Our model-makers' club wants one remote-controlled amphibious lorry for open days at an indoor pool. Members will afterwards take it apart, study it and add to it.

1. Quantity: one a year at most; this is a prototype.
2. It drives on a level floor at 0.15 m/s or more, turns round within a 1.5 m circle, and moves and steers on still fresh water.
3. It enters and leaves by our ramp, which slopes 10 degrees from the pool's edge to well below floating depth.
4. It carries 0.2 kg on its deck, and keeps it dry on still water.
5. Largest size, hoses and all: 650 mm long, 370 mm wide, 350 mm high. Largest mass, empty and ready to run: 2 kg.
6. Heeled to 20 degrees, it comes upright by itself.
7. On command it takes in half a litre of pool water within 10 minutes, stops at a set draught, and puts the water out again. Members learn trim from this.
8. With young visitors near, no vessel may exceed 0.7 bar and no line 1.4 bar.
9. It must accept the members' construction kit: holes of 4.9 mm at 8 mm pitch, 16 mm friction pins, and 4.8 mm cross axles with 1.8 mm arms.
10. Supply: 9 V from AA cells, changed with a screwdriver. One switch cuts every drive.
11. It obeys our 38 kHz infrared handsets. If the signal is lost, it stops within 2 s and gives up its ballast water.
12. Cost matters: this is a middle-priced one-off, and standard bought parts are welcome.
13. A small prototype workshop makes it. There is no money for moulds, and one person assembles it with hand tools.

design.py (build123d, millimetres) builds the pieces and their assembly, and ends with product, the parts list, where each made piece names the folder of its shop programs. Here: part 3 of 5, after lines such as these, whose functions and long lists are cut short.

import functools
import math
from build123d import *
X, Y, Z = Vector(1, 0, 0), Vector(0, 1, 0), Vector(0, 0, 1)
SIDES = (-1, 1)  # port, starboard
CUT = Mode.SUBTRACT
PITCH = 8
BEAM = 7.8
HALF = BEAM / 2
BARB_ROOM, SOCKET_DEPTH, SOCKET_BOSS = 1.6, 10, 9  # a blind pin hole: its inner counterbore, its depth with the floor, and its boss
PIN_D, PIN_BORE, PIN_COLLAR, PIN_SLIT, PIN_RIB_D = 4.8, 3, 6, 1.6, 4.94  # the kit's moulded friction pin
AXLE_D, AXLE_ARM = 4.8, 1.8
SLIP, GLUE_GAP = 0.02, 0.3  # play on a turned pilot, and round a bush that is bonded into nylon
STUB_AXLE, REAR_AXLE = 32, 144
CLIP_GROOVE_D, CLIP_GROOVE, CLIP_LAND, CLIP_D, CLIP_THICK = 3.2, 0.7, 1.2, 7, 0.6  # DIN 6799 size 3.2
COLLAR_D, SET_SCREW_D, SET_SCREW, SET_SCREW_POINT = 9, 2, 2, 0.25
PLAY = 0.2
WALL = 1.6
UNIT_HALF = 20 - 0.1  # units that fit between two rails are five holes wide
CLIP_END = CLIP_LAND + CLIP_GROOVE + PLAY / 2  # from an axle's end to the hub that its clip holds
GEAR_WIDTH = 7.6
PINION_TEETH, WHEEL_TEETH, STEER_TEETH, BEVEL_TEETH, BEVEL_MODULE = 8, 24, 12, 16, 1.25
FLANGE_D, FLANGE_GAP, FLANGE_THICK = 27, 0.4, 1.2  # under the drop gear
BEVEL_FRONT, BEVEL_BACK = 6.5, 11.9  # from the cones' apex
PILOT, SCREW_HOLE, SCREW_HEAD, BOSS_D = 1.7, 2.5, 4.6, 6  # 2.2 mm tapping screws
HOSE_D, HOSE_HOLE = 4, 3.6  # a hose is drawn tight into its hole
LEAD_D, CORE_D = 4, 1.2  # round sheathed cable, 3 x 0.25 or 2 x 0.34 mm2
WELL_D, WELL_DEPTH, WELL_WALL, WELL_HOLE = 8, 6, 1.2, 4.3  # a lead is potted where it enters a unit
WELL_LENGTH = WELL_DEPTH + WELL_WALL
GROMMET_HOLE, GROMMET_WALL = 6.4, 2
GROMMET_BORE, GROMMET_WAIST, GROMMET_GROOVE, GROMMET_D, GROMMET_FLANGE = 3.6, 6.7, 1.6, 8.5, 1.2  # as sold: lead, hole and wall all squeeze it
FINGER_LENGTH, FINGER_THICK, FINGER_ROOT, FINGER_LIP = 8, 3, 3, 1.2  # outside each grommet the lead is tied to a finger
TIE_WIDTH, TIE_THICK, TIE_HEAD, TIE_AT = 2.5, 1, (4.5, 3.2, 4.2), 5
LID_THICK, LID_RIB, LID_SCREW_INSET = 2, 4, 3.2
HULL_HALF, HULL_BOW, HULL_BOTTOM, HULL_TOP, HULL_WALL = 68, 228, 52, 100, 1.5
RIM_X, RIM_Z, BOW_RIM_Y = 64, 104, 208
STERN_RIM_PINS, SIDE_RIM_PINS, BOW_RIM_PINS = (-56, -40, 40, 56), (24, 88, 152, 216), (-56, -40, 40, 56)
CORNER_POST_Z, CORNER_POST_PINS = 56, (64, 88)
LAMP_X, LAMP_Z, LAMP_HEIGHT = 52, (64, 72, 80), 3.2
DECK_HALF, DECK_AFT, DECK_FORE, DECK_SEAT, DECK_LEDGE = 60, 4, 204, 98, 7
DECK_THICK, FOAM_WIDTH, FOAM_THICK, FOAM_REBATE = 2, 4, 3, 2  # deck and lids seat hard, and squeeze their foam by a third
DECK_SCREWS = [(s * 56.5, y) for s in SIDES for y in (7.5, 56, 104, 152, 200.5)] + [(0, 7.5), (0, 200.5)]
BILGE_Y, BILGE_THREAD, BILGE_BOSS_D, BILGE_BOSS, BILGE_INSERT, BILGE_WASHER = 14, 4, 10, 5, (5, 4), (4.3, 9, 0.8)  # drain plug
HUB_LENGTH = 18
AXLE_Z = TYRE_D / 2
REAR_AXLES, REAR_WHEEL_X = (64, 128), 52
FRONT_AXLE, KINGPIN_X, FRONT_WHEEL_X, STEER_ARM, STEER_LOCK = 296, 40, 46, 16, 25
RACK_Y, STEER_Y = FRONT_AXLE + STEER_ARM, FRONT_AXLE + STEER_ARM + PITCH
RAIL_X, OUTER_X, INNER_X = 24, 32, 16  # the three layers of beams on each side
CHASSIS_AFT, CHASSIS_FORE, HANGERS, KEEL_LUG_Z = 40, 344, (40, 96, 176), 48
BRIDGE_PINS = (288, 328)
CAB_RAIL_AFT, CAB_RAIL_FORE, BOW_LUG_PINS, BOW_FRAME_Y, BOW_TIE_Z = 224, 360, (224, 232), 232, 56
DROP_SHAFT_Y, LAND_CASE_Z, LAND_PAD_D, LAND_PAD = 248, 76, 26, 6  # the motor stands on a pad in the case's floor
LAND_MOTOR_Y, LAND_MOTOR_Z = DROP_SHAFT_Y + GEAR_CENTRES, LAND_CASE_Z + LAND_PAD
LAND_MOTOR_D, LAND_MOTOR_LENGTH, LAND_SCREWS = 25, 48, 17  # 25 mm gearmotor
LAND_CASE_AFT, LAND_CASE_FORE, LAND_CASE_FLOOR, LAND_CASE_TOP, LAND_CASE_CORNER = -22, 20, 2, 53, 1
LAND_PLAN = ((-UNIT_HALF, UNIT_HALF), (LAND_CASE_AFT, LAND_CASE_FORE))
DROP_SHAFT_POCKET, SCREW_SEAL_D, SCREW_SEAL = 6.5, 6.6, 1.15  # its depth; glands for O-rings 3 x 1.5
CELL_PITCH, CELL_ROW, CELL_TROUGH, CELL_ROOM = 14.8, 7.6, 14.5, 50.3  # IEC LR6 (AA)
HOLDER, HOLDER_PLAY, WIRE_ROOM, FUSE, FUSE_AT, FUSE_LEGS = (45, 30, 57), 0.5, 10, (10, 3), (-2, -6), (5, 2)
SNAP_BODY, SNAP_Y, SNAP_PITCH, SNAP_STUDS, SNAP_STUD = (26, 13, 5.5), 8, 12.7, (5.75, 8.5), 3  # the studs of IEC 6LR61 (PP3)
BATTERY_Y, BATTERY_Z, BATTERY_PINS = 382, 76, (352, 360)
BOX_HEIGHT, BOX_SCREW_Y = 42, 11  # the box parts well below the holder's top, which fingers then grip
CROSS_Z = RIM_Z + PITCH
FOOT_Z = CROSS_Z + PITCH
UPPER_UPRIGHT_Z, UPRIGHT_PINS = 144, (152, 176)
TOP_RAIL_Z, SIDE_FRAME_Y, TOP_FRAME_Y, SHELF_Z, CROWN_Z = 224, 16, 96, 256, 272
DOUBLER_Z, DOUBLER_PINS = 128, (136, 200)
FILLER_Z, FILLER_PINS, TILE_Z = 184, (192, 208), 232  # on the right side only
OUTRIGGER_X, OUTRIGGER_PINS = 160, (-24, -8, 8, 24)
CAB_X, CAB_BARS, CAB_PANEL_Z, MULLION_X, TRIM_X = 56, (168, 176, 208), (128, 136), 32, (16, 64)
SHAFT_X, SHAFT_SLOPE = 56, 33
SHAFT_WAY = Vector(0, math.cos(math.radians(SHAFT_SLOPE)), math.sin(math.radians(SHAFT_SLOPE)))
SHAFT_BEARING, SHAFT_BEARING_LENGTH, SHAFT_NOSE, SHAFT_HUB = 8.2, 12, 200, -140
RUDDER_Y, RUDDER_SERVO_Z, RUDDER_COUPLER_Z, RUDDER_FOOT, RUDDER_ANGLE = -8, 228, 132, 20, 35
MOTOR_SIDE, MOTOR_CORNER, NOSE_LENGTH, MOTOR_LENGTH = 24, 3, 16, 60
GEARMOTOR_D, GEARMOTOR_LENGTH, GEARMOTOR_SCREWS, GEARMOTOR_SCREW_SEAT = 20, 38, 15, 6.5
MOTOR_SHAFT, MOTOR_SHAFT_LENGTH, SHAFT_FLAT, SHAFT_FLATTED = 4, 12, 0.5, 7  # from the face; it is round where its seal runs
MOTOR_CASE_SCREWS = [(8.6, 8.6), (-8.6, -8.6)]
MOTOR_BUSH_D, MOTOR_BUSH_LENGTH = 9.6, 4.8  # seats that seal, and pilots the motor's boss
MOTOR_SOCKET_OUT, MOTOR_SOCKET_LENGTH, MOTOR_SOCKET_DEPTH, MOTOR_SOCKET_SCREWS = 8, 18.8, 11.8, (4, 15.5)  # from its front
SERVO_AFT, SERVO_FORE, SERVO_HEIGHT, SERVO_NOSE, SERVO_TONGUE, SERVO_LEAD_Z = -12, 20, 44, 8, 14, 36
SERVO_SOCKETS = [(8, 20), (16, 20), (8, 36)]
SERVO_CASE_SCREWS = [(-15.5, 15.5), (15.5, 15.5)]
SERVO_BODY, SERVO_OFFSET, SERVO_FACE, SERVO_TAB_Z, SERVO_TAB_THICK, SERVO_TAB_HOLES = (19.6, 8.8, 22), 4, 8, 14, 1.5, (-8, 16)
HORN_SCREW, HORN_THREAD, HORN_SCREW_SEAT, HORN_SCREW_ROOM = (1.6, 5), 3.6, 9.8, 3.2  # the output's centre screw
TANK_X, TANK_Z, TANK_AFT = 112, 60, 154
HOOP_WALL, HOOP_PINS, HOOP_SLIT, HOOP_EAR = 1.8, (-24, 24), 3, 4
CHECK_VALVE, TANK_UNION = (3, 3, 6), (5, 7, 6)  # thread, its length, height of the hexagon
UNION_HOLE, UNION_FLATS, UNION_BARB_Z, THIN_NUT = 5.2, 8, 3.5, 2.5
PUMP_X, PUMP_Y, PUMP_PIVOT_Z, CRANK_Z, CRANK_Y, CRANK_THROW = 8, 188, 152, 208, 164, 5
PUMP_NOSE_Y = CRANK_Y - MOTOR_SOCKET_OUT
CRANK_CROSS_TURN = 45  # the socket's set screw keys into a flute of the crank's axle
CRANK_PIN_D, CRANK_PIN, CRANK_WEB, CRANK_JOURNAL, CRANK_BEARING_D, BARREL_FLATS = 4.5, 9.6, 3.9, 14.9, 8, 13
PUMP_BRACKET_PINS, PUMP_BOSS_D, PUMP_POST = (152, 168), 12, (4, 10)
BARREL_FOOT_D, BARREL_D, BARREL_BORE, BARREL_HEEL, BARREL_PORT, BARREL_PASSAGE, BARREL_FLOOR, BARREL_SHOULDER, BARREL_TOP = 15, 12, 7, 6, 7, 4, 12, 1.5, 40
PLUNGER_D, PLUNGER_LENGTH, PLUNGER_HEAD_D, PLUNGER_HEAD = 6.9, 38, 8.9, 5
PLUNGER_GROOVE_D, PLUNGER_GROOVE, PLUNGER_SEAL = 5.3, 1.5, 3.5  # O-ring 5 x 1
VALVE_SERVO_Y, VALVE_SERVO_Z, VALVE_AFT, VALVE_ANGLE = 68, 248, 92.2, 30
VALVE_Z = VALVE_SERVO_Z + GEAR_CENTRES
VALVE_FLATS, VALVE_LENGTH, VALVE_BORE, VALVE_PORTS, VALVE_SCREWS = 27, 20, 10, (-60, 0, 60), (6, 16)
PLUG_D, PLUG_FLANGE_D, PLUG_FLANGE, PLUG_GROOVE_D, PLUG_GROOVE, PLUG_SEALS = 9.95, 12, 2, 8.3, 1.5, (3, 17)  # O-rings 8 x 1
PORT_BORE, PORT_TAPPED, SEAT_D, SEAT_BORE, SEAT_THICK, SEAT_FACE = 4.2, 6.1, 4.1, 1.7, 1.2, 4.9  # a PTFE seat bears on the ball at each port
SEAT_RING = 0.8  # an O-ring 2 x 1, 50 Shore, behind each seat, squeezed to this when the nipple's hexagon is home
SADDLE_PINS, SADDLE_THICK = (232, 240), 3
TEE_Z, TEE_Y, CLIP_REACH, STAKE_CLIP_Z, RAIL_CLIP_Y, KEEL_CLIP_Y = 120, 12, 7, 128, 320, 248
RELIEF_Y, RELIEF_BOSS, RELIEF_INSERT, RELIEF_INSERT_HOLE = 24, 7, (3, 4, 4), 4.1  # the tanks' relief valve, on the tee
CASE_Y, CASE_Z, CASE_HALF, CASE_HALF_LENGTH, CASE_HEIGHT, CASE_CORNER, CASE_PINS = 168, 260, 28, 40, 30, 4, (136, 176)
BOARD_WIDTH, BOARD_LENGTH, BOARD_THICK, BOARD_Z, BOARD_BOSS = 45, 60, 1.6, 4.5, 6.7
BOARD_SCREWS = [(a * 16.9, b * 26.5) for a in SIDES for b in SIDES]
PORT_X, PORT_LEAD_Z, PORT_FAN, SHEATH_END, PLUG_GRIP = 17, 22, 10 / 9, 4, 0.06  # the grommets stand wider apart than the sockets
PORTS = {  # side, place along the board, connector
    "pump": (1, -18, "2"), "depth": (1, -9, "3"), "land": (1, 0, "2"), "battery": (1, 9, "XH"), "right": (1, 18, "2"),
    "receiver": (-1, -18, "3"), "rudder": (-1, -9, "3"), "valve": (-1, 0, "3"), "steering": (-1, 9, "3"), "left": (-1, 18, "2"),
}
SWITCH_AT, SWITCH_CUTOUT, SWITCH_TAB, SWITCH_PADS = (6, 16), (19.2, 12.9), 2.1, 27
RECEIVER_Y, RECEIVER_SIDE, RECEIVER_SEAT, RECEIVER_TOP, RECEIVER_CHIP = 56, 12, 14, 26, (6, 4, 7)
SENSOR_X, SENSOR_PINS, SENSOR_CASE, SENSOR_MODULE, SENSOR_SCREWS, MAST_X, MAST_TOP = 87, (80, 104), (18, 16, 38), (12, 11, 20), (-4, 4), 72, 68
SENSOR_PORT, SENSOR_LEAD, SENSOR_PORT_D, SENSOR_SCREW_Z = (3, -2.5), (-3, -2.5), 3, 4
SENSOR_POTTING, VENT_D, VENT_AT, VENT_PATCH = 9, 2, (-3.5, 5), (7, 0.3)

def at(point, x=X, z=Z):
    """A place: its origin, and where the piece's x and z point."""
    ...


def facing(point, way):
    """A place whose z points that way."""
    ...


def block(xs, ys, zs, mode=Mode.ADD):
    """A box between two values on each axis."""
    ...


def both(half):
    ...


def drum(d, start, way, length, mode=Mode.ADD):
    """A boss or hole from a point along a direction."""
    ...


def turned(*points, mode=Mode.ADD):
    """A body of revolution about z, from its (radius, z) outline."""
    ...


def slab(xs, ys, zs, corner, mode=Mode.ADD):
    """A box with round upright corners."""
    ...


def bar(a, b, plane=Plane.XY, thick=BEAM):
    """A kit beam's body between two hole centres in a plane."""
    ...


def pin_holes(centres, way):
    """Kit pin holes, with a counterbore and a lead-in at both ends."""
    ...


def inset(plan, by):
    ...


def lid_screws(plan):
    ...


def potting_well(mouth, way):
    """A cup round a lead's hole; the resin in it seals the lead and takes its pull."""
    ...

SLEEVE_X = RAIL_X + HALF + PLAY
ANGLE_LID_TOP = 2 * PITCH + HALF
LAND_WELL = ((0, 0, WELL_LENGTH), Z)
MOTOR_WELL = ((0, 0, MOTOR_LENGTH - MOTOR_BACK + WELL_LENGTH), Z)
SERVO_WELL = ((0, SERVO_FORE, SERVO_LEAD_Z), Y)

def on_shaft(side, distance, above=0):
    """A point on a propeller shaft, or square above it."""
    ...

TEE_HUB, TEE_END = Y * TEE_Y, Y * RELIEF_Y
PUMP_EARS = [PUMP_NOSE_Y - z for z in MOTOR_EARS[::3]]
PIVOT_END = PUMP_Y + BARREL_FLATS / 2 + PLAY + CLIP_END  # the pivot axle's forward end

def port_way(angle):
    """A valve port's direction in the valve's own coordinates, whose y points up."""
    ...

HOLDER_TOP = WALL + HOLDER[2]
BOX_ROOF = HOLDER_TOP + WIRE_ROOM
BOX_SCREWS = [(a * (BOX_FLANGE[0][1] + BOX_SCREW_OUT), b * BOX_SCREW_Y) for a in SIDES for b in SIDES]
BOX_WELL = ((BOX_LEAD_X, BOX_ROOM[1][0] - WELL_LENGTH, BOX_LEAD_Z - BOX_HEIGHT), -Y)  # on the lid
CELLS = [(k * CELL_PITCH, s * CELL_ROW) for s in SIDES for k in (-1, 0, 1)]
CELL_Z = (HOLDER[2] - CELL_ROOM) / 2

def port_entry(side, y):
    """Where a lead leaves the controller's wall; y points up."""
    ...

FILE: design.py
def make_rocker_switch():
    with BuildPart() as part:
        block(both(9.5), both(6.35), (-11, 0))
        block(both(10.5), both(7.5), (0, 2))
        with BuildSketch(Plane.XZ):
            Polygon((-8.3, 2), (8.3, 2), (8.3, 5), (0, 3.2), (-8.3, 3), align=None)
        extrude(amount=5, both=True)
        for s in SIDES:
            with BuildSketch(Plane.XZ):
                Polygon((s * 9.5, -LID_THICK), (s * 10.1, -LID_THICK - 0.1), (s * 9.5, -8), align=None)
            extrude(amount=2.5, both=True)
            block((s * SWITCH_TAB - 0.4, s * SWITCH_TAB + 0.4), both(2.4), (-17, -11))
    return part.part


RECEIVER_ROOM = WELL_HOLE / 2 + PLAY  # half the chamber round its legs
RECEIVER_WELL = ((-RECEIVER_ROOM - WELL_LENGTH, 0, PITCH), -X)


def make_receiver_base():
    """Spans the side frames and lifts the infrared receiver to the highest point."""
    side, (wide, deep, _) = RECEIVER_SIDE / 2, RECEIVER_CHIP
    with BuildPart() as part:
        block(both(UNIT_HALF), (-PITCH - HALF, HALF), both(HALF))
        block(both(UNIT_HALF - SOCKET_DEPTH), (-PITCH - HALF, -side), both(HALF), CUT)
        block(both(side), both(side), (-HALF, RECEIVER_SEAT))
        block(both(side - WALL), both(side - WALL), (-HALF, HALF - WALL), CUT)
        drum(RECEIVER_SIDE - 3, (0, 0, RECEIVER_SEAT), Z, 3)
        pin_holes([(s * INNER_X, y, 0) for s in SIDES for y in (-PITCH, 0)], X)
        potting_well(*RECEIVER_WELL)
        block(both(wide / 2 + PLAY), both(deep / 2 + PLAY), (RECEIVER_SEAT + 1, RECEIVER_SEAT + 3), CUT)
        block(both(RECEIVER_ROOM), both(RECEIVER_ROOM), (PITCH - RECEIVER_ROOM, RECEIVER_SEAT + 1), CUT)
    return part.part


def make_receiver_hood():
    """The receiver's window and daylight filter: clear resin with a dark blue dye, which passes infrared."""
    height = RECEIVER_TOP - RECEIVER_SEAT
    with BuildPart() as part:
        drum(RECEIVER_SIDE, (0, 0, 0), Z, height)
        fillet(part.edges().group_by(Axis.Z)[-1], 3)
        drum(RECEIVER_SIDE - 3 + PLAY, (0, 0, 0), Z, height - 2.5, CUT)
    return part.part


def make_receiver():
    wide, deep, high = RECEIVER_CHIP
    with BuildPart() as part:
        block(both(wide / 2), both(deep / 2), (0, high))
        with Locations((0, 1 - deep / 2, high - 2.5)):
            Sphere(2)
        for x in (-1.5, 0, 1.5):
            drum(0.5, (x, 0, 0), -Z, RECEIVER_SEAT + 1 - PITCH)
    return part.part


SENSOR_BACK = SENSOR_X + SENSOR_CASE[0] / 2


def make_sensor_bracket():
    """A foot on the cab beam, a mast for the lead, and the block that the sensor's case is screwed to. The origin is on the centreline."""
    wide, top = SENSOR_CASE[1] / 2, HALF + SENSOR_CASE[2]
    with BuildPart() as part:
        block((MAST_X - HALF, SENSOR_PINS[1] + HALF), both(HALF), both(HALF))
        bar((0, PITCH), (0, 5 * PITCH), Plane.YZ.offset(MAST_X))
        block((MAST_X - HALF, MAST_X + HALF), both(HALF), (0, PITCH))
        drum(PIN_D, (MAST_X, 0, 5 * PITCH), Z, MAST_TOP - 5 * PITCH)
        block((SENSOR_BACK, SENSOR_BACK + 3), both(wide), (0, top))
        block((SENSOR_BACK, SENSOR_BACK + 10), both(wide), (HALF + 8, top - 8))
        block((SENSOR_BACK + 3, SENSOR_BACK + 10 - WALL), (WALL - wide, wide), (HALF + 8 + WALL, top - 8 - WALL), CUT)
        pin_holes([(x, 0, 0) for x in SENSOR_PINS], Z)
        for y in SENSOR_SCREWS:
            drum(SCREW_HOLE, (SENSOR_BACK, y, HALF + SENSOR_SCREW_Z), X, 3, CUT)
    return part.part


SENSOR_ROOM = [both(size / 2 + PLAY) for size in SENSOR_MODULE[:2]]
SENSOR_FLOOR = SENSOR_CASE[2] - SENSOR_POTTING - SENSOR_MODULE[2]


def make_sensor_case():
    """A one-piece cup, potted over the module. The gauge takes its reference air from a chamber under it, through a vent behind a membrane."""
    long, wide, high = SENSOR_CASE
    with BuildPart() as part:
        slab(both(long / 2), both(wide / 2), (0, high), 1.5)
        block(*SENSOR_ROOM, (SENSOR_FLOOR, high), CUT)
        block((SENSOR_ROOM[0][0], -0.5), SENSOR_ROOM[1], (WALL, SENSOR_FLOOR), CUT)
        drum(VENT_D, (VENT_AT[0], 0, VENT_AT[1]), Y, wide / 2, CUT)
        for y in SENSOR_SCREWS:
            drum(PILOT, (long / 2, y, SENSOR_SCREW_Z), -X, 8, CUT)
    return part.part


def make_sensor_potting():
    with BuildPart() as part:
        block(*inset(SENSOR_ROOM, SLIP), (0, SENSOR_POTTING))
        drum(LEAD_D, (*SENSOR_LEAD, 0), Z, SENSOR_POTTING, CUT)
        drum(SENSOR_PORT_D + SLIP, (*SENSOR_PORT, 0), Z, SENSOR_POTTING, CUT)
        drum(HOSE_D, (*SENSOR_PORT, 1), Z, SENSOR_POTTING, CUT)
    return part.part


def make_vent_membrane():
    with BuildPart() as part:
        drum(VENT_PATCH[0], (0, 0, 0), Z, VENT_PATCH[1])
    return part.part

def make_depth_sensor():
    thick, broad, tall = SENSOR_MODULE
    with BuildPart() as part:
        block(both(thick / 2), both(broad / 2), (0, tall))
        drum(SENSOR_PORT_D, (*SENSOR_PORT, tall), Z, 5)
        drum(1, (*SENSOR_PORT, tall), Z, 5, CUT)
    return part.part


# ---------------------------------------------------------------- standard parts

def make_pan_screw(d, length, head_d, head_height, point=0.0):
    with BuildPart() as part:
        turned((0, -length), (d / 2 - (point or 0.2) / 2, -length), (d / 2, (point or 0.2) - length), (d / 2, 0), (head_d / 2, 0), (head_d / 2, 0.55 * head_height), (0.32 * head_d, head_height), (0, head_height))
        for turn in (0, 90):
            with Locations(Location((0, 0, head_height), (0, 0, turn))):
                Box(0.5 * head_d, 0.12 * head_d, head_height, mode=CUT)
    return part.part


def make_lock_nut():
    with BuildPart() as part:
        with BuildSketch():
            RegularPolygon(2.75, 6, major_radius=False)
            Circle(1.5, mode=CUT)
        extrude(amount=2.4)
        turned((1.5, 2.4), (2.6, 2.4), (2.2, 4), (1.5, 4))
    return part.part


def make_thin_nut():
    with BuildPart() as part:
        with BuildSketch():
            RegularPolygon(UNION_FLATS / 2, 6, major_radius=False)
            Circle(TANK_UNION[0] / 2, mode=CUT)
        extrude(amount=THIN_NUT)
    return part.part


def make_washer(bore, d, thick):
    with BuildPart() as part:
        turned((bore / 2, 0), (d / 2, 0), (d / 2, thick), (bore / 2, thick))
    return part.part


def make_insert(thread_d, d, length):
    with BuildPart() as part:
        turned((thread_d / 2, 0), (d / 2, 0), (d / 2, -length), (thread_d / 2, -length))
    return part.part


def make_cap_screw(d, length, head_d, key):
    with BuildPart() as part:
        turned((0, -length), (d / 2 - 0.2, -length), (d / 2, 0.2 - length), (d / 2, 0), (head_d / 2, 0), (head_d / 2, d), (0, d))
        with BuildSketch(Plane.XY.offset(d)):
            RegularPolygon(key / 2, 6, major_radius=False)
        extrude(amount=-0.55 * d, mode=CUT)
    return part.part


def make_lip_seal(shaft, d, width):
    """Rubber-cased, a little over its seat's size; the lip points to z = 0, the wet side."""
    r, lip, case = d / 2 + 0.05, shaft / 2 - 0.15, d / 2 - 0.7
    with BuildPart() as part:
        turned((case, 0), (r, 0), (r, width), (lip + 0.6, width), (lip, 0.45 * width), (lip, 0.3 * width), (lip + 0.5, 0.3 * width), (lip + 0.9, width - 0.6), (case, width - 0.6))
    return part.part


def make_set_screw():
    r = SET_SCREW_D / 2
    with BuildPart() as part:
        turned((0, -SET_SCREW), (r - SET_SCREW_POINT, -SET_SCREW), (r, SET_SCREW_POINT - SET_SCREW), (r, 0), (0, 0))
        with BuildSketch():
            RegularPolygon(0.45, 6, major_radius=False)
        extrude(amount=-0.8, mode=CUT)
    return part.part


def make_e_clip():
    with BuildPart() as part:
        with BuildSketch():
            Circle(CLIP_D / 2)
            Circle(CLIP_GROOVE_D / 2, mode=CUT)
            Polygon((0, -1.35), (1.2, -1.35), (4, -1.45), (4, 1.45), (1.2, 1.35), (0, 1.35), align=None, mode=CUT)
        extrude(amount=CLIP_THICK)
    return part.part


def make_grommet():
    """As sold; it stands in a wall whose outside is at z = 0."""
    bore, waist, r, under = GROMMET_BORE / 2, GROMMET_WAIST / 2, GROMMET_D / 2, (GROMMET_GROOVE - GROMMET_WALL) / 2
    side = [(bore, under + GROMMET_FLANGE), (r - 0.5, under + GROMMET_FLANGE), (r, under), (waist, under)]
    with BuildPart() as part:
        turned(*side, *[(x, -GROMMET_WALL - z) for x, z in reversed(side)])
    return part.part


def make_cable_tie():
    """Drawn tight round a lead and the finger under it, and cut short."""
    r, (wide, high, long) = LEAD_D / 2, TIE_HEAD
    with BuildPart() as part:
        with BuildSketch():
            for more, mode in ((TIE_THICK, Mode.ADD), (0, CUT)):
                Circle(r + more, mode=mode)
                Rectangle(2 * (r + more), r + FINGER_THICK + more, align=(Align.CENTER, Align.MAX), mode=mode)
        extrude(amount=TIE_WIDTH / 2, both=True)
        block(both(wide / 2), (r + PLAY, r + PLAY + high), both(long / 2))
    return part.part


def make_potting():
    """The resin in a well, whose mouth is at z = 0."""
    with BuildPart() as part:
        drum(WELL_D - 2 * SLIP, (0, 0, 0), -Z, WELL_DEPTH)
        drum(LEAD_D, (0, 0, 0), -Z, WELL_DEPTH, CUT)
    return part.part


def make_o_ring(bore, cord):
    with BuildPart() as part:
        Torus((bore + cord) / 2, cord / 2)
    return part.part


def make_cell():
    with BuildPart() as part:
        turned((0, 0), (6.75, 0), (7.15, 0.5), (7.15, 48.6), (6.75, 49.1), (2.55, 49.1), (2.55, CELL_ROOM), (0, CELL_ROOM))
    return part.part


# ---------------------------------------------------------------- where each copy goes, in the order of assembly

PLACES, BODIES, JOINS, ORDER = {}, {"frame": []}, [], []
PULL = 10  # a pin is clear of its hole after this much
CLEAR = 60


def copy(piece, place, body="frame"):
    PLACES.setdefault(piece, []).append(place)
    name = f"{piece}-{len(PLACES[piece])}"
    BODIES.setdefault(body, []).append(name)
    return name


def put(steps, names, *moves):
    """One step: the moves lead from the place outward."""
    step = {"put": [names] if isinstance(names, str) else names}
    if len(moves) == 1:
        step |= {"from": tuple(moves[0].normalized()), "travel": round(moves[0].length)}
    elif moves:
        step["path"] = [tuple(move) for move in moves]
    steps.append(step)


def group(name):
    """Starts a sub-assembly that is built aside."""
    steps = []
    ORDER.append({"group": name, "steps": steps})
    return steps


def snap_pins(pairs, way, pin="Pin"):
    """A pin for each hole; pairs gives a host, its guest and the centres of the guest's holes."""
    pins = []
    for host, guest, holes in pairs:
        for hole in holes:
            pins.append(copy(pin, facing(Vector(hole) - way * PITCH / 2, way)))
            JOINS.extend([[pins[-1], host, "snap"], [pins[-1], guest, "snap"]])
    return pins


def pinned(steps, guest, way, hosts, *then, unit=None, pin="Pin", travel=CLEAR):
    """Snaps pins into the hosts and the guest onto them; hosts lists the centres of the guest's holes."""
    moves = (way * PULL, *then) if then else (way * travel,)
    put(steps, snap_pins([(host, guest, holes) for host, holes in hosts.items()], way, pin), *moves)
    put(steps, f"@{unit}" if unit else guest, *moves)


def docked(steps, unit, way, pairs, travel=120):
    """The same for a sub-assembly that is pinned by several of its pieces."""
    put(steps, snap_pins(pairs, way), way * CLEAR)
    put(steps, f"@{unit}", way * travel)


def grips(axle, *hubs):
    JOINS.extend([axle, hub, "press"] for hub in hubs)  # a keyed push fit, which a hand parts


def local(place, point):
    return (place * Location(point)).position


def heading(place, way):
    return local(place, way) - place.position


def screws(steps, piece, points, way, body="frame"):
    put(steps, [copy(piece, facing(point, way), body) for point in points], way * 30)


def collar(steps, place, body, *moves):
    put(steps, copy("Collar", place, body), *moves)


def set_screw(steps, place, body, z=HALF, tip=AXLE_D / 2, travel=5):
    """Locks a hub on its shaft, with threadlocker."""
    way = heading(place, X)
    put(steps, copy("Set screw", facing(local(place, (tip + SET_SCREW, 0, z)), way), body), way * travel)


def locked_collar(steps, place, body, *moves):
    collar(steps, place, body, *moves)
    set_screw(steps, place, body)


def e_clip(steps, axle, place, length, end, body, away=-X):
    """Snaps a clip into the groove at one end of an axle: 0 is its foot, 1 its head."""
    z = (CLIP_LAND if end == 0 else length - CLIP_LAND - CLIP_GROOVE) + (CLIP_GROOVE - CLIP_THICK) / 2
    clip = copy("E-clip", place * at((0, 0, z), -away), body)
    put(steps, clip, heading(place, away) * 6)
    JOINS.append([clip, axle, "snap"])


def grommet(steps, wall, place):
    ring = copy("Grommet", place)
    put(steps, ring, -heading(place, Z) * 10)
    JOINS.append([ring, wall, "snap"])


def bushed_seal(name, bush, seal, place):
    """A lip seal, pressed into its bush on the bench."""
    steps, bush, seal = group(name), copy(bush, place), copy(seal, place)
    put(steps, bush)
    put(steps, seal, -heading(place, Z) * 10)
    JOINS.append([seal, bush, "press"])
    return bush


def pour(steps, piece, housing, place):
    resin = copy(piece, place)
    steps.append({"put": [resin], "in_place": "poured"})
    JOINS.append([resin, housing, "glue"])


def pot(steps, housing, place, well):
    """Fills a well round its lead, with the mouth upward."""
    pour(steps, "Potting", housing, place * facing(*well))


def set_insert(steps, piece, host, place, join):
    insert = copy(piece, place)
    put(steps, insert, heading(place, Z) * 20)
    JOINS.append([insert, host, join])


def motor_unit(name, place, colour, kind):
    """Gearmotor, sealed bush, socket, nose and case; its output is the body of that name."""
    back, face = heading(place, Z), place * Pos(0, 0, NOSE_LENGTH)
    flat_out = Rot(0, 0, -90)  # the shaft's flat faces the hole for the key
    front = place * flat_out * Pos(0, 0, -MOTOR_SOCKET_OUT)
    nose, case, socket = copy("Motor nose", place), copy(f"{colour} motor case", place), copy("Motor socket", front, name)
    motor, shaft = copy(kind, face), copy(f"{kind} shaft", face * flat_out, name)
    bush = bushed_seal(f"{name} bush", "Motor bush", "Shaft seal", face * Pos(0, 0, -MOTOR_BUSH_LENGTH))
    steps = group(name)
    put(steps, nose)
    put(steps, f"@{name} bush", back * 20)
    JOINS.append([bush, nose, "glue"])
    put(steps, [motor, shaft], back * CLEAR)
    screws(steps, "Screw M2x10", [local(face, (x, 0, -GEARMOTOR_SCREW_SEAT)) for x in both(GEARMOTOR_SCREWS / 2)], -back)
    put(steps, socket, -back * 30)
    set_screw(steps, front, name, MOTOR_SOCKET_SCREWS[1], MOTOR_SHAFT / 2 - SHAFT_FLAT, 15)
    put(steps, case, back * CLEAR)
    screws(steps, "Screw 2.2x9.5", [local(face, (x, y, -3)) for x, y in MOTOR_CASE_SCREWS], -back)
    pot(steps, case, place, MOTOR_WELL)
    return {"case": case, "front": front, "by": [motor, shaft], "place": place}


def servo_unit(name, place, colour):
    """Servo, socket, sealed bush, nose and case; its output is the body of that name. The socket centres the bush while its glue sets."""
    back, front = heading(place, Z), place * Pos(0, 0, -SERVO_NOSE)
    nose, case, socket = copy("Servo nose", place), copy(f"{colour} servo case", place), copy("Servo socket", front, name)
    servo, output = copy("Servo", place), copy("Servo output", place, name)
    bush = bushed_seal(f"{name} bush", "Servo bush", "Output seal", front)
    steps = group(name)
    put(steps, nose)
    put(steps, [servo, output], back * CLEAR)
    screws(steps, "Screw 2.2x6.5", [local(place, (0, y, SERVO_TAB_Z + SERVO_TAB_THICK)) for y in SERVO_TAB_HOLES], back)
    put(steps, socket, -back * 30)
    screws(steps, "Screw M1.6x5", [local(front, (0, 0, HORN_SCREW_SEAT))], -back, name)
    put(steps, f"@{name} bush", -back * 20)
    JOINS.append([bush, nose, "glue"])
    put(steps, case, back * CLEAR)
    screws(steps, "Screw 2.2x9.5", [local(place, (x, y, -3)) for x, y in SERVO_CASE_SCREWS], -back)
    pot(steps, case, place, SERVO_WELL)
    grips(output, socket)
    return {"case": case, "socket": socket, "by": [servo, output], "place": place}


def row(x, ys, z):
    return [(x, y, z) for y in ys]


def column(x, y, zs):
    return [(x, y, z) for z in zs]


def wheel(point, side, body):
    place = facing(point, X * side)
    rim, tyre = copy("Wheel rim", place, body), copy("Tyre", place, body)
    steps = group(f"wheel {tyre}")
    put(steps, rim)
    put(steps, tyre, -X * side * 30)
    JOINS.append([rim, tyre, "press"])  # the tyre is stretched on
    put(ORDER, f"@wheel {tyre}", X * side * CLEAR)
    TYRES.setdefault(body, []).append(tyre)
    return rim


TYRES, HAND = {}, {-1: "left", 1: "right"}

# Units, built aside
PROP_MOTORS = {s: motor_unit(f"{HAND[s]} shaft", at(on_shaft(s, SHAFT_NOSE), -X, SHAFT_WAY), "Grey", "Propeller motor") for s in SIDES}
PUMP_MOTOR = motor_unit("crank", at((PUMP_X, PUMP_NOSE_Y, CRANK_Z), -X, -Y), "Black", "Gearmotor")
RUDDER_SERVO = servo_unit("rudder", at((0, RUDDER_Y, RUDDER_SERVO_Z)), "Grey")
STEER_SERVO = servo_unit("steering pinion", at((0, STEER_Y, RIM_Z - SERVO_SOCKETS[0][1])), "Black")
VALVE_SERVO = servo_unit("valve pinion", at((0, VALVE_SERVO_Y, VALVE_SERVO_Z), -X, -Y), "Black")

LAND = at((0, LAND_MOTOR_Y, LAND_MOTOR_Z))
LAND_GEAR_Z = LAND_CASE_Z - PLAY - GEAR_WIDTH
land_case, land_motor, land_shaft = copy("Land case", LAND), copy("Land motor", LAND), copy("Land motor shaft", LAND, "land rotor")
land_pinion = copy("Motor pinion", at((0, LAND_MOTOR_Y, LAND_GEAR_Z)), "land rotor")
land_bush = bushed_seal("land bush", "Motor bush", "Shaft seal", LAND * Pos(0, 0, -MOTOR_BUSH_LENGTH))
steps = group("land drive")
put(steps, land_case)
put(steps, "@land bush", Z * 80)
JOINS.append([land_bush, land_case, "glue"])
put(steps, [copy("Screw seal", LAND * Pos(x, 0, -SCREW_SEAL / 2)) for x in both(LAND_SCREWS / 2)], Z * 80)
put(steps, [land_motor, land_shaft], Z * 80)
screws(steps, "Screw M3x10", [local(LAND, (x, 0, -LAND_PAD)) for x in both(LAND_SCREWS / 2)], -Z)
put(steps, land_pinion, -Z * 20)
put(steps, copy("Land gasket", LAND * Pos(0, 0, LAND_CASE_TOP - FOAM_REBATE)), Z * 20)
LAND_LID = LAND * Pos(0, 0, LAND_CASE_TOP)
land_lid = copy("Land lid", LAND_LID)
put(steps, land_lid, Z * 20)
pot(steps, land_lid, LAND_LID, LAND_WELL)
screws(steps, "Screw 2.2x6.5", [local(LAND, (x, y, LAND_CASE_TOP + LID_THICK)) for x, y in lid_screws(LAND_PLAN)], Z)
JOINS.append([land_shaft, land_pinion, "glue"])  # retaining compound; the flat carries the torque

# To change the cells: lift the lid on its slack wires, pull the snap off the holder, and take the holder out
BATTERY = at((0, BATTERY_Y, BATTERY_Z))
BATTERY_LID, FUSE_PLACE, SNAP_PLACE = (BATTERY * Pos(*point) for point in ((0, 0, BOX_HEIGHT), (*FUSE_AT, BOX_ROOF - FUSE[1]), (0, SNAP_Y, HOLDER_TOP)))
steps = group("cells")
holder = copy("Cell holder", BATTERY * Pos(0, 0, WALL))
put(steps, holder)
for k, (x, y) in enumerate(CELLS):
    foot = local(BATTERY, (x, y, WALL + CELL_Z + k % 2 * CELL_ROOM))
    put(steps, copy("Cell", facing(foot, -Z if k % 2 else Z)), Y * math.copysign(20, y))
battery_lid, fuse = copy("Battery lid", BATTERY_LID), copy("Battery fuse", FUSE_PLACE)
steps = group("battery lid")
put(steps, battery_lid)
put(steps, fuse, -Z * 40)
JOINS.append([fuse, battery_lid, "glue"])
pot(steps, battery_lid, BATTERY_LID, BOX_WELL)
battery_box, battery_snap = copy("Battery box", BATTERY), copy("Battery snap", SNAP_PLACE)
steps = group("battery")
put(steps, battery_box)
for x, y in BOX_SCREWS:
    set_insert(steps, "Lid insert", battery_box, BATTERY_LID * Pos(x, y, 0), "press")  # set hot
put(steps, "@cells", Z * 70)
put(steps, copy("Battery gasket", BATTERY_LID * Pos(0, 0, -FOAM_REBATE)), Z * 40)
put(steps, battery_snap, Z * 10)
JOINS.append([battery_snap, holder, "press"])  # the studs' spring grip
put(steps, "@battery lid", Z * 40)
screws(steps, "Screw M2.5x6", [local(BATTERY_LID, (x, y, LID_THICK)) for x, y in BOX_SCREWS], Z)

CASE = at((0, CASE_Y, CASE_Z))
PORT_PLACES = {name: CASE * at((side * PORT_X, y, BOARD_Z + BOARD_THICK), X * side) for name, (side, y, _) in PORTS.items()}
PORT_GROMMETS = {name: CASE * port_entry(side, y) for name, (side, y, _) in PORTS.items()}
controller, board = copy("Controller case", CASE), copy("Board", CASE * Pos(0, 0, BOARD_Z))
sockets = {name: copy(f"Socket {PORTS[name][2]}", place) for name, place in PORT_PLACES.items()}
steps = group("board")
put(steps, board)
put(steps, list(sockets.values()), Z * 20)
JOINS.extend([socket, board, "solder"] for socket in sockets.values())
lid, switch = copy("Controller lid", CASE * Pos(0, 0, CASE_HEIGHT)), copy("Main switch", CASE * Pos(*SWITCH_AT, CASE_HEIGHT + LID_THICK))
steps = group("lid")
put(steps, lid)
put(steps, switch, Z * 30)
JOINS.append([switch, lid, "snap"])
steps = group("controller")
put(steps, controller)
for place in PORT_GROMMETS.values():
    grommet(steps, controller, place)
put(steps, "@board", Z * 40)
screws(steps, "Screw 2.2x6.5", [local(CASE, (x, y, BOARD_Z + BOARD_THICK)) for x, y in BOARD_SCREWS], Z)
put(steps, copy("Controller gasket", CASE * Pos(0, 0, CASE_HEIGHT - FOAM_REBATE)), Z * 20)

RECEIVER = at((0, RECEIVER_Y, CROWN_Z))
receiver_base, receiver, hood = copy("Receiver base", RECEIVER), copy("Infrared receiver", RECEIVER * Pos(0, 0, RECEIVER_SEAT + 1)), copy("Receiver hood", RECEIVER * Pos(0, 0, RECEIVER_SEAT))
steps = group("receiver")
put(steps, receiver_base)
put(steps, receiver, Z * 20)
put(steps, hood, Z * 20)
pot(steps, receiver_base, RECEIVER, RECEIVER_WELL)
JOINS.extend([[hood, receiver_base, "glue"], [receiver, receiver_base, "glue"]])

VALVE = at((0, VALVE_AFT, VALVE_Z), -X, Y)
plug = copy("Valve plug", VALVE, "valve")
steps = group("valve plug")
put(steps, plug)
for z in reversed(PLUG_SEALS):
    put(steps, copy("Plug seal", VALVE * Pos(0, 0, z), "valve"), -Y * 30)
saddle, valve_body = copy("Valve saddle", at((0, VALVE_AFT, VALVE_Z - VALVE_FLATS / 2))), copy("Valve body", VALVE)
VALVE_GEAR_Y = VALVE_SERVO_Y + SERVO_NOSE + PLAY
valve_wheel = copy("Valve gear", at((0, VALVE_GEAR_Y, VALVE_Z), Z, Y), "valve")


def valve_port(angle, radius):
    return facing(local(VALVE, port_way(angle) * radius + Z * VALVE_LENGTH / 2), heading(VALVE, port_way(angle)))


# Nipples go in with PTFE tape
PUMP_NIPPLE, TANK_NIPPLE, DRAIN_NIPPLE = NIPPLES = [valve_port(angle, VALVE_FLATS / 2) for angle in VALVE_PORTS]
steps = group("valve")
put(steps, valve_body)
put(steps, "@valve plug", Y * 40)
put(steps, valve_wheel, -Y * 20)
for angle in VALVE_PORTS:
    for piece, radius in (("Valve seat", SEAT_FACE), ("Seat ring", SEAT_FACE + SEAT_THICK + SEAT_RING / 2), ("Hose nipple", VALVE_FLATS / 2)):
        put(steps, copy(piece, valve_port(angle, radius)), heading(VALVE, port_way(angle)) * 20)
grips(plug, valve_wheel)
steps = group("saddle")
put(steps, saddle)
put(steps, "@valve", Z * CLEAR)
screws(steps, "Screw 2.2x9.5", [(0, VALVE_AFT + y, VALVE_Z - VALVE_FLATS / 2 - SADDLE_THICK) for y in VALVE_SCREWS], -Z)
valve_pinion = copy("Gear 8", facing((0, VALVE_GEAR_Y, VALVE_SERVO_Z), Y), "valve pinion")
pinion_axle = copy("Axle 24", facing((0, VALVE_SERVO_Y, VALVE_SERVO_Z), Y), "valve pinion")
steps = group("valve unit")
put(steps, "@valve pinion")
for part in (pinion_axle, valve_pinion, "@saddle"):
    put(steps, part, Y * 40)
grips(pinion_axle, VALVE_SERVO["socket"])
JOINS.append([pinion_axle, valve_pinion, "glue"])  # retaining compound; the cross carries the torque

# Pump, drawn at the top of its stroke
EYE = Vector(PUMP_X, PUMP_Y, CRANK_Z + CRANK_THROW)
PIVOT = Vector(PUMP_X, PUMP_Y, PUMP_PIVOT_Z)
PIVOT_PLACE = facing((PUMP_X, PIVOT_END - STUB_AXLE, PUMP_PIVOT_Z), Y)
OUTLET, INLET, GUARD = (facing(PIVOT + way * BARREL_FLATS / 2 + Z * BARREL_PORT, way) for way in (-X, X, Y))
pump_bracket, barrel, plunger = copy("Pump bracket", at((0, 0, CRANK_Z))), copy("Pump barrel", at(PIVOT), "barrel"), copy("Plunger", at(EYE), "plunger")
crank_axle = copy("Axle 24", PUMP_MOTOR["front"] * Pos(0, 0, MOTOR_SOCKET_DEPTH) * Rot(180, 0, CRANK_CROSS_TURN), "crank")
crank = copy("Crank", at((PUMP_X, CRANK_Y + 1.5 * PLAY, CRANK_Z), -X, Y), "crank")
IN_FLUTE = AXLE_ARM / math.sqrt(2) + SET_SCREW_D / 2 - SET_SCREW_POINT  # where a set screw's point meets both arms
pivot_axle = copy("Stub axle", PIVOT_PLACE)
steps = group("plunger")
put(steps, plunger)
put(steps, copy("Plunger seal", at(EYE + Z * (PLUNGER_SEAL - PLUNGER_LENGTH)), "plunger"), -Z * 20)
steps = group("cylinder")
put(steps, barrel)
for piece, place in (("Outlet valve", OUTLET), ("Inlet valve", INLET)):
    put(steps, copy(piece, place, "barrel"), heading(place, Z) * 20)
put(steps, "@plunger", Z * 40)
steps = group("pump")
put(steps, pump_bracket)
pinned(steps, PUMP_MOTOR["case"], X, {pump_bracket: row(PUMP_X - PITCH, PUMP_EARS, TOP_RAIL_Z)}, unit="crank")
for part in (crank_axle, crank, pivot_axle):
    put(steps, part, Y * 40)
set_screw(steps, PUMP_MOTOR["front"], "crank", MOTOR_SOCKET_SCREWS[0], IN_FLUTE)
e_clip(steps, pivot_axle, PIVOT_PLACE, STUB_AXLE, 0, "frame", away=Y)
put(steps, "@cylinder", Y * 40)
e_clip(steps, pivot_axle, PIVOT_PLACE, STUB_AXLE, 1, "frame", away=Y)
grips(crank_axle, crank)
grips(pivot_axle, pump_bracket)

SENSOR = at((SENSOR_X, FRONT_AXLE, FOOT_Z + HALF))
SENSOR_CELL = SENSOR * Pos(0, 0, SENSOR_FLOOR)
sensor_bracket = copy("Sensor bracket", at((0, FRONT_AXLE, FOOT_Z)))
steps = group("sensor cell")
sensor_case, membrane = copy("Sensor case", SENSOR), copy("Vent membrane", SENSOR * facing((VENT_AT[0], SENSOR_CASE[1] / 2, VENT_AT[1]), Y))
put(steps, sensor_case)
put(steps, copy("Depth sensor", SENSOR_CELL), Z * 40)
pour(steps, "Sensor potting", sensor_case, SENSOR_CELL * Pos(0, 0, SENSOR_MODULE[2]))
put(steps, membrane, Y * 10)
JOINS.append([membrane, sensor_case, "glue"])
steps = group("sensor")
put(steps, sensor_bracket)
put(steps, "@sensor cell", -Y * 30)
screws(steps, "Screw 2.2x9.5", [(SENSOR_BACK + 3, FRONT_AXLE + y, FOOT_Z + HALF + SENSOR_SCREW_Z) for y in SENSOR_SCREWS], X)

# Chassis, built on the bench: the two shafts along y go into their bearings first, and then take their collars and gears
LAST_AXLE, MIDDLE_AXLE = REAR_AXLES
MESHED = X.rotate(Axis.Y, 180 / BEVEL_TEETH)  # the shafts along y stand half a tooth on
SHAFT_END = 6  # from the bevels' apex
BEHIND_BEVEL = Pos(0, 0, BEVEL_BACK + PLAY / 2)
REAR = {"last axle": (LAST_AXLE, -1), "middle axle": (MIDDLE_AXLE, 1)}  # its place, and the side that its bevel is on
REAR_PLACES = {body: facing((-REAR_AXLE / 2, y, AXLE_Z), X) for body, (y, _) in REAR.items()}
rear_axle, axle_bevel, shaft_bevels = {}, {}, {}
for body, (y, s) in REAR.items():
    place = facing((0, y, AXLE_Z), X * s)
    rear_axle[body], axle_bevel[body] = copy("Rear axle", REAR_PLACES[body], body), copy("Bevel", place, body)
    steps = group(body)
    put(steps, rear_axle[body])
    locked_collar(steps, place * BEHIND_BEVEL, body, X * s * 80)
    put(steps, axle_bevel[body], -X * s * 100)
    grips(rear_axle[body], axle_bevel[body])

ANGLE = at((0, DROP_SHAFT_Y, AXLE_Z))
drop_shaft, drop_bevel = copy("Axle 52", ANGLE * Pos(0, 0, SHAFT_END), "drop shaft"), copy("Bevel", ANGLE, "drop shaft")
drop_gear = copy("Drop gear", at((0, DROP_SHAFT_Y, LAND_GEAR_Z)), "drop shaft")
steps = group("drop shaft")
put(steps, drop_shaft)
for z in (AXLE_Z + ANGLE_LID_TOP + PLAY, LAND_GEAR_Z - FLANGE_GAP - FLANGE_THICK - BEAM):
    locked_collar(steps, at((0, DROP_SHAFT_Y, z), Y), "drop shaft", Z * CLEAR)
put(steps, drop_gear, Z * 30)
put(steps, copy("Angle lid", ANGLE), -Z * 30)
put(steps, drop_bevel, -Z * 20)
grips(drop_shaft, drop_bevel, drop_gear)

bridge = copy("Steering bridge", at((0, FRONT_AXLE, AXLE_Z + PITCH)))
steer_shaft = copy("Axle 64", at((0, STEER_Y, AXLE_Z - PITCH / 2)), "steering pinion")
steer_pinion = copy("Gear 12", at((0, STEER_Y, AXLE_Z + PITCH - GEAR_WIDTH / 2)), "steering pinion")
steps = group("steering column")
put(steps, steer_shaft)
locked_collar(steps, at((0, STEER_Y, AXLE_Z - HALF + PLAY / 2), Y), "steering pinion", -Z * 20)
for part in (steer_pinion, bridge):
    put(steps, part, Z * 80)
locked_collar(steps, at((0, STEER_Y, AXLE_Z + 2 * PITCH + PLAY), Y), "steering pinion", Z * CLEAR)
grips(steer_shaft, steer_pinion, STEER_SERVO["socket"])

housing = {y: copy("Axle frame", at((0, y, AXLE_Z), X * s)) for y, s in REAR.values()} | {DROP_SHAFT_Y: copy("Angle box", ANGLE)}
HOUSING_PINS = {y: (y - 2 * PITCH, y + 2 * PITCH) for y in REAR_AXLES} | {DROP_SHAFT_Y: (DROP_SHAFT_Y - 3 * PITCH, DROP_SHAFT_Y)}
chassis_rail = {s: copy("Chassis rail", at((s * RAIL_X, CHASSIS_AFT, AXLE_Z), Y, X)) for s in SIDES}
steps = group("chassis")
put(steps, housing[MIDDLE_AXLE])
for body, far, out in (("link shaft", LAST_AXLE, -Y), ("long shaft", DROP_SHAFT_Y, Y)):
    aft, fore = sorted((MIDDLE_AXLE, far))
    shaft = copy(f"Axle {fore - aft - 2 * SHAFT_END}", at((0, aft + SHAFT_END, AXLE_Z), MESHED, Y), body)
    for part, y, way in ((shaft, MIDDLE_AXLE, out), (housing[far], far, -out)):
        place = at((0, y, AXLE_Z), MESHED.rotate(Axis.Y, 90), way)
        shaft_bevels[body, y] = copy("Bevel", place, body)
        put(steps, part, out * CLEAR)
        locked_collar(steps, place * BEHIND_BEVEL, body, -way * 15, -Z * 30)
        put(steps, shaft_bevels[body, y], -way * 7, -Z * 30)
        grips(shaft, shaft_bevels[body, y])
put(steps, "@drop shaft", Z * 40)
screws(steps, "Screw 2.2x9.5", [local(ANGLE, (s * INNER_X, 0, ANGLE_LID_TOP)) for s in SIDES], Z)
for body, (_, s) in REAR.items():
    put(steps, f"@{body}", X * s * 120)
for s in SIDES:
    pinned(steps, chassis_rail[s], X * s, {housing[y]: row(s * RAIL_X, ys, AXLE_Z) for y, ys in HOUSING_PINS.items()}, travel=80)
axle_beam = copy("Dark beam 11", at((-KINGPIN_X, FRONT_AXLE, AXLE_Z - PITCH)))
pinned(steps, axle_beam, -Z, {chassis_rail[s]: [(s * RAIL_X, FRONT_AXLE, AXLE_Z - PITCH)] for s in SIDES})
for s in SIDES:
    put(steps, copy("Knuckle", at((s * KINGPIN_X, FRONT_AXLE, AXLE_Z), X * s, Z * s), f"{HAND[s]} knuckle"), Z * 30)
rack = copy("Rack", at((0, RACK_Y, AXLE_Z + PITCH)), "rack")
put(steps, rack, Z * 30)
pinned(steps, bridge, Z, {chassis_rail[s]: row(s * RAIL_X, BRIDGE_PINS, AXLE_Z + PITCH) for s in SIDES}, unit="steering column")

# The hull takes the cab rails and the units between them; then the chassis comes up under it, and is pinned on from both sides
hull = copy("Hull", Location())
put(ORDER, hull)
BILGE_PLUG = Vector(0, BILGE_Y, HULL_BOTTOM - BILGE_BOSS - BILGE_WASHER[2])
set_insert(ORDER, "Bilge insert", hull, facing(BILGE_PLUG + Z * BILGE_WASHER[2], -Z), "press")  # set hot
put(ORDER, copy("Bilge washer", at(BILGE_PLUG)), -Z * 20)
screws(ORDER, "Screw M4x6", [BILGE_PLUG], -Z)
cab_rail = {s: copy("Cab rail", at((s * RAIL_X, CAB_RAIL_AFT, RIM_Z), Y, X)) for s in SIDES}
pinned(ORDER, cab_rail[-1], -X, {hull: row(-RAIL_X, BOW_LUG_PINS, RIM_Z)})
high_units = {
    land_case: ("land drive", [LAND_MOTOR_Y + y for y in both(2 * PITCH)]),
    STEER_SERVO["case"]: ("steering pinion", [STEER_Y + y for y, _ in SERVO_SOCKETS[:2]]),
    battery_box: ("battery", BATTERY_PINS),
}
for case, (unit, ys) in high_units.items():
    pinned(ORDER, case, X, {cab_rail[-1]: row(-INNER_X, ys, RIM_Z)}, unit=unit, travel=100)
pinned(ORDER, cab_rail[1], X, {hull: row(RAIL_X, BOW_LUG_PINS, RIM_Z), **{case: row(RAIL_X, ys, RIM_Z) for case, (_, ys) in high_units.items()}})
put(ORDER, "@chassis", -Z * 80)
BOW_FRAME_FORE = BOW_FRAME_Y + 4 * PITCH
BOW_FRAME_TOP_PINS, BOW_FRAME_LOW_PINS = (BOW_FRAME_Y + PITCH, BOW_FRAME_FORE), (BOW_FRAME_Y, BOW_FRAME_FORE)
bow_frame = {s: copy("Long frame", at((s * OUTER_X, BOW_FRAME_Y, AXLE_Z), Z, -X)) for s in SIDES}
for s in SIDES:
    x = s * OUTER_X
    pinned(ORDER, bow_frame[s], X * s, {hull: [(x, BOW_FRAME_Y, BOW_TIE_Z)], cab_rail[s]: row(x, BOW_FRAME_TOP_PINS, RIM_Z), chassis_rail[s]: row(x, BOW_FRAME_LOW_PINS, AXLE_Z)})
    for y in HANGERS:
        pinned(ORDER, copy("Dark beam 4", at((x, y, AXLE_Z), Z, X)), X * s, {hull: [(x, y, KEEL_LUG_Z)], chassis_rail[s]: [(x, y, AXLE_Z)]})
    pinned(ORDER, copy("Dark beam 11", at((x, CHASSIS_FORE, AXLE_Z), Z, X)), X * s, {chassis_rail[s]: [(x, CHASSIS_FORE, AXLE_Z)], cab_rail[s]: [(x, CHASSIS_FORE, RIM_Z)]})

# Wheels
for body, (y, _) in REAR.items():
    for end, s in enumerate(SIDES):
        put(ORDER, copy("Axle sleeve", facing((s * SLEEVE_X, y, AXLE_Z), X * s), body), X * s * CLEAR)
        grips(rear_axle[body], wheel((s * REAR_WHEEL_X, y, AXLE_Z), s, body))
        e_clip(ORDER, rear_axle[body], REAR_PLACES[body], REAR_AXLE, end, body)
for s in SIDES:
    body, place = f"{HAND[s]} front wheel", facing((s * (FRONT_WHEEL_X + HUB_LENGTH + CLIP_END - STUB_AXLE), FRONT_AXLE, AXLE_Z), X * s)
    stub = copy("Stub axle", place, body)
    put(ORDER, stub, X * s * CLEAR)
    e_clip(ORDER, stub, place, STUB_AXLE, 0, body)
    grips(stub, wheel((s * FRONT_WHEEL_X, FRONT_AXLE, AXLE_Z), s, body))
    e_clip(ORDER, stub, place, STUB_AXLE, 1, body)

# Deck, rim and stern
put(ORDER, copy("Deck gasket", Pos(0, 0, DECK_SEAT - FOAM_REBATE)), Z * 30)
deck = copy("Deck", Pos(0, 0, DECK_SEAT))
put(ORDER, deck, Z * 30)
screws(ORDER, "Screw 2.2x9.5", [(x, y, DECK_SEAT + DECK_THICK) for x, y in DECK_SCREWS], Z)
stern_rim, bow_rim = copy("Grey beam 17", at((-RIM_X, 0, RIM_Z))), copy("Grey beam 15", at((PITCH - RIM_X, BOW_RIM_Y, RIM_Z)))
side_rim = {s: copy("Side rim", at((s * RIM_X, PITCH, RIM_Z), Y)) for s in SIDES}
pinned(ORDER, stern_rim, Z, {hull: [(x, 0, RIM_Z) for x in STERN_RIM_PINS]})

pinned(ORDER, bow_rim, Z, {hull: [(x, BOW_RIM_Y, RIM_Z) for x in BOW_RIM_PINS]})
shaft_bracket = {}
for s in SIDES:
    pinned(ORDER, side_rim[s], Z, {hull: row(s * RIM_X, SIDE_RIM_PINS, RIM_Z)})
    pinned(ORDER, copy("Grey beam 6", at((s * RIM_X, 0, CORNER_POST_Z), Z, Y)), -Y, {hull: column(s * RIM_X, 0, CORNER_POST_PINS)})
    lamps = [copy("White lamp" if z == LAMP_Z[-1] else "Red lamp", facing((s * LAMP_X, -PITCH / 2, z), -Y)) for z in LAMP_Z]
    for lamp in lamps:
        put(ORDER, lamp, -Y * 20)
    JOINS.extend([lamp, hull, "snap"] for lamp in lamps)
    shaft_bracket[s] = copy("Shaft bracket", at((s * SHAFT_X, 0, CROSS_Z)))
    pinned(ORDER, shaft_bracket[s], Z, {stern_rim: [(s * SHAFT_X + x, 0, CROSS_Z) for x in both(PITCH)]})

# Cross beams, stakes and cab
outrigger = copy("Outrigger", at((-OUTRIGGER_X, BOW_RIM_Y, CROSS_Z)))
cab_beam = copy("Cab beam", at((-TANK_X - HOOP_PINS[1], FRONT_AXLE, CROSS_Z)))
pinned(ORDER, outrigger, Z, {bow_rim: [(x, BOW_RIM_Y, CROSS_Z) for x in OUTRIGGER_PINS], **{side_rim[s]: [(s * RIM_X, BOW_RIM_Y, CROSS_Z)] for s in SIDES}})
pinned(ORDER, cab_beam, Z, {cab_rail[s]: [(s * RAIL_X, FRONT_AXLE, CROSS_Z)] for s in SIDES})


def foot_holes(x, y, z, way):
    return [(x + way * k * PITCH, y, z) for k in (1, 2)]


stake = {s: copy("Black short post", at((s * RIM_X, BOW_RIM_Y, FOOT_Z), -X * s)) for s in SIDES}
for s in SIDES:
    pinned(ORDER, stake[s], Z, {outrigger: foot_holes(s * RIM_X, BOW_RIM_Y, FOOT_Z, -s)})
    pinned(ORDER, copy("Fender", at((s * OUTRIGGER_X, BOW_RIM_Y + PITCH, CROSS_Z), -X * s, -Y * s)), Y, {outrigger: [(s * x, BOW_RIM_Y + PITCH, CROSS_Z) for x in (OUTRIGGER_X - PITCH, OUTRIGGER_X)]})
STAKE_CLIP, RAIL_CLIP = at((-RIM_X - PITCH, BOW_RIM_Y, STAKE_CLIP_Z), -Z, -X), at((OUTER_X, RAIL_CLIP_Y, RIM_Z), Y, X)
KEEL_CLIPS = {s: at((s * (OUTER_X + PITCH), KEEL_CLIP_Y, AXLE_Z), Y, X * s) for s in SIDES}
for place, host in ((STAKE_CLIP, stake[-1]), (RAIL_CLIP, cab_rail[1]), *[(KEEL_CLIPS[s], bow_frame[s]) for s in SIDES]):
    pinned(ORDER, copy("Hose clip", place), heading(place, Z), {host: [local(place, (x, 0, 0)) for x in (-PITCH, 0)]}, pin="Blue pin")

BAR_Y = FRONT_AXLE - PITCH
cab_post = {s: copy("Cab post", at((s * CAB_X, FRONT_AXLE, FOOT_Z), -X * s)) for s in SIDES}
cab_bar = {z: copy("Black beam 15", at((-CAB_X, BAR_Y, z), X, Y)) for z in CAB_BARS}
steps = group("cab")
put(steps, cab_post[-1])
for z in CAB_BARS:
    pinned(steps, cab_bar[z], -Y, {cab_post[-1]: [(-CAB_X, BAR_Y, z)]})
pinned(steps, cab_post[1], Y, {cab_bar[z]: [(CAB_X, FRONT_AXLE, z)] for z in CAB_BARS})
pinned(steps, copy("Yellow beam 5", at((0, FRONT_AXLE, CAB_BARS[1]), Z, Y)), Y, {cab_bar[z]: [(0, FRONT_AXLE, z)] for z in CAB_BARS[1:]})
for s in SIDES:
    panel = {z: copy("Black beam 7", at((s * TRIM_X[0], BAR_Y, z), X * s, Y)) for z in CAB_PANEL_Z}
    for z in CAB_PANEL_Z:
        pinned(steps, panel[z], -Y, {cab_post[s]: [(s * CAB_X, BAR_Y, z)]})
    mullion = copy("Black beam 6", at((s * MULLION_X, FRONT_AXLE, CAB_PANEL_Z[0]), Z, Y))
    pinned(steps, mullion, Y, {bar_: [(s * MULLION_X, FRONT_AXLE, z)] for z, bar_ in (*panel.items(), (CAB_BARS[0], cab_bar[CAB_BARS[0]]))}, pin="Blue pin")
    for x in TRIM_X:
        pinned(steps, copy("Yellow beam 5", at((s * x, FRONT_AXLE, CAB_PANEL_Z[0]), Z, Y)), Y, {panel[z]: [(s * x, FRONT_AXLE, z)] for z in CAB_PANEL_Z})
docked(ORDER, "cab", Z, [(cab_beam, cab_post[s], foot_holes(s * CAB_X, FRONT_AXLE, FOOT_Z, -s)) for s in SIDES])
pinned(ORDER, sensor_bracket, Z, {cab_beam: [(x, FRONT_AXLE, FOOT_Z) for x in SENSOR_PINS]}, unit="sensor")

# Tower: built on its left rail, layer by layer
top_rail = {s: copy("Top rail", at((s * OUTER_X, 0, TOP_RAIL_Z), Y, X)) for s in SIDES}
lower_upright = {s: copy("Grey short post", at((s * OUTER_X, 0, CROSS_Z), -X * s)) for s in SIDES}
upper_upright = {s: copy("Grey beam 17", at((s * RAIL_X, 0, UPPER_UPRIGHT_Z), Z, X)) for s in SIDES}
side_frame = {s: copy("Side frame", at((s * RAIL_X, SIDE_FRAME_Y, TOP_RAIL_Z), Y, X)) for s in SIDES}
top_frame = {s: copy("Long frame", at((s * RAIL_X, TOP_FRAME_Y, TOP_RAIL_Z), Y, X)) for s in SIDES}
front_post = {s: copy("Front post", at((s * RAIL_X, BOW_RIM_Y, FOOT_Z), X * s)) for s in SIDES}
doubler = {s: copy("Dark beam 11", at((s * INNER_X, BOW_RIM_Y, DOUBLER_Z), Z, X)) for s in SIDES}


def on_top_rail(s):
    return {upper_upright[s]: (0,), side_frame[s]: (SIDE_FRAME_Y, SIDE_FRAME_Y + 8 * PITCH), top_frame[s]: (TOP_FRAME_Y, TOP_FRAME_Y + 10 * PITCH)}


def servo_holes(servo, x, sockets):
    return [(x, p.Y, p.Z) for p in (local(servo["place"], (0, y, z)) for y, z in sockets)]


def between_frames(x):
    """Each unit between the tower's sides: the side's piece that it pins to, its own piece, and the holes."""
    s = int(math.copysign(1, x))
    ear = [(top_frame[s], PUMP_MOTOR["case"], row(x, PUMP_EARS, TOP_RAIL_Z))] if s > 0 else []
    return {
        "rudder": [(upper_upright[s], RUDDER_SERVO["case"], servo_holes(RUDDER_SERVO, x, SERVO_SOCKETS[::2]))],
        "valve unit": [(side_frame[s], VALVE_SERVO["case"], servo_holes(VALVE_SERVO, x, SERVO_SOCKETS[::2])), (top_frame[s], saddle, column(x, TOP_FRAME_Y, SADDLE_PINS))],
        "receiver": [(side_frame[s], receiver_base, row(x, (RECEIVER_Y - PITCH, RECEIVER_Y), CROWN_Z))],
        "pump": [(top_frame[s], pump_bracket, row(x, PUMP_BRACKET_PINS, TOP_RAIL_Z)), *ear],
        "controller": [(top_frame[s], controller, row(x, CASE_PINS, SHELF_Z))],
    }


TEE = Vector(OUTER_X + PITCH, 0, TEE_Z)
RELIEF = facing(TEE + TEE_END + X * RELIEF_BOSS, X)
tee = copy("Hose tee", at(TEE))
steps = group("tee")
put(steps, tee)
set_insert(steps, "Relief insert", tee, RELIEF, "glue")
put(steps, copy("Relief valve", RELIEF), X * 20)

steps = group("tower")
put(steps, top_rail[-1])
for piece, ys in {**on_top_rail(-1), front_post[-1]: (BOW_RIM_Y,)}.items():
    pinned(steps, piece, X, {top_rail[-1]: row(-RAIL_X, ys, TOP_RAIL_Z)})
for unit, pairs in between_frames(-INNER_X).items():
    docked(steps, unit, X, pairs, 80)
for piece in on_top_rail(1):
    pinned(steps, piece, X, {own: holes for pairs in between_frames(RAIL_X).values() for side, own, holes in pairs if side == piece})
pinned(steps, top_rail[1], X, {piece: row(OUTER_X, ys, TOP_RAIL_Z) for piece, ys in on_top_rail(1).items()})
pinned(steps, front_post[1], -X, {top_rail[1]: [(RAIL_X, BOW_RIM_Y, TOP_RAIL_Z)]}, Y * CLEAR)
for s in SIDES:
    pinned(steps, doubler[s], -X * s, {front_post[s]: column(s * INNER_X, BOW_RIM_Y, DOUBLER_PINS)}, Y * CLEAR)
    pinned(steps, lower_upright[s], X * s, {upper_upright[s]: column(s * OUTER_X, 0, UPRIGHT_PINS)})
    # a tie from the upright to the side frame keeps the tower from racking fore and aft
    tie = copy("Dark beam 4", at((s * OUTER_X, 0, CROWN_Z), Y, X))
    pinned(steps, tie, X * s, {upper_upright[s]: [(s * OUTER_X, 0, CROWN_Z)], side_frame[s]: row(s * OUTER_X, (SIDE_FRAME_Y, SIDE_FRAME_Y + PITCH), CROWN_Z)})
put(steps, copy("Guard valve", GUARD, "barrel"), Y * 30)
pinned(steps, copy("Blue beam 5", at((OUTER_X, 0, FILLER_Z), Z, X)), X, {upper_upright[1]: column(OUTER_X, 0, FILLER_PINS)})
tile = copy("White tile", facing((RAIL_X + PITCH / 2, SIDE_FRAME_Y, TILE_Z), X))
put(steps, tile, X * 20)
JOINS.append([tile, side_frame[1], "snap"])
pinned(steps, tee, X, {lower_upright[1]: [TEE, TEE + Z * PITCH]}, unit="tee")
docked(ORDER, "tower", Z, [pair for s in SIDES for pair in ((stern_rim, lower_upright[s], foot_holes(s * OUTER_X, 0, CROSS_Z, -s)), (outrigger, front_post[s], foot_holes(s * RAIL_X, BOW_RIM_Y, FOOT_Z, s)))])
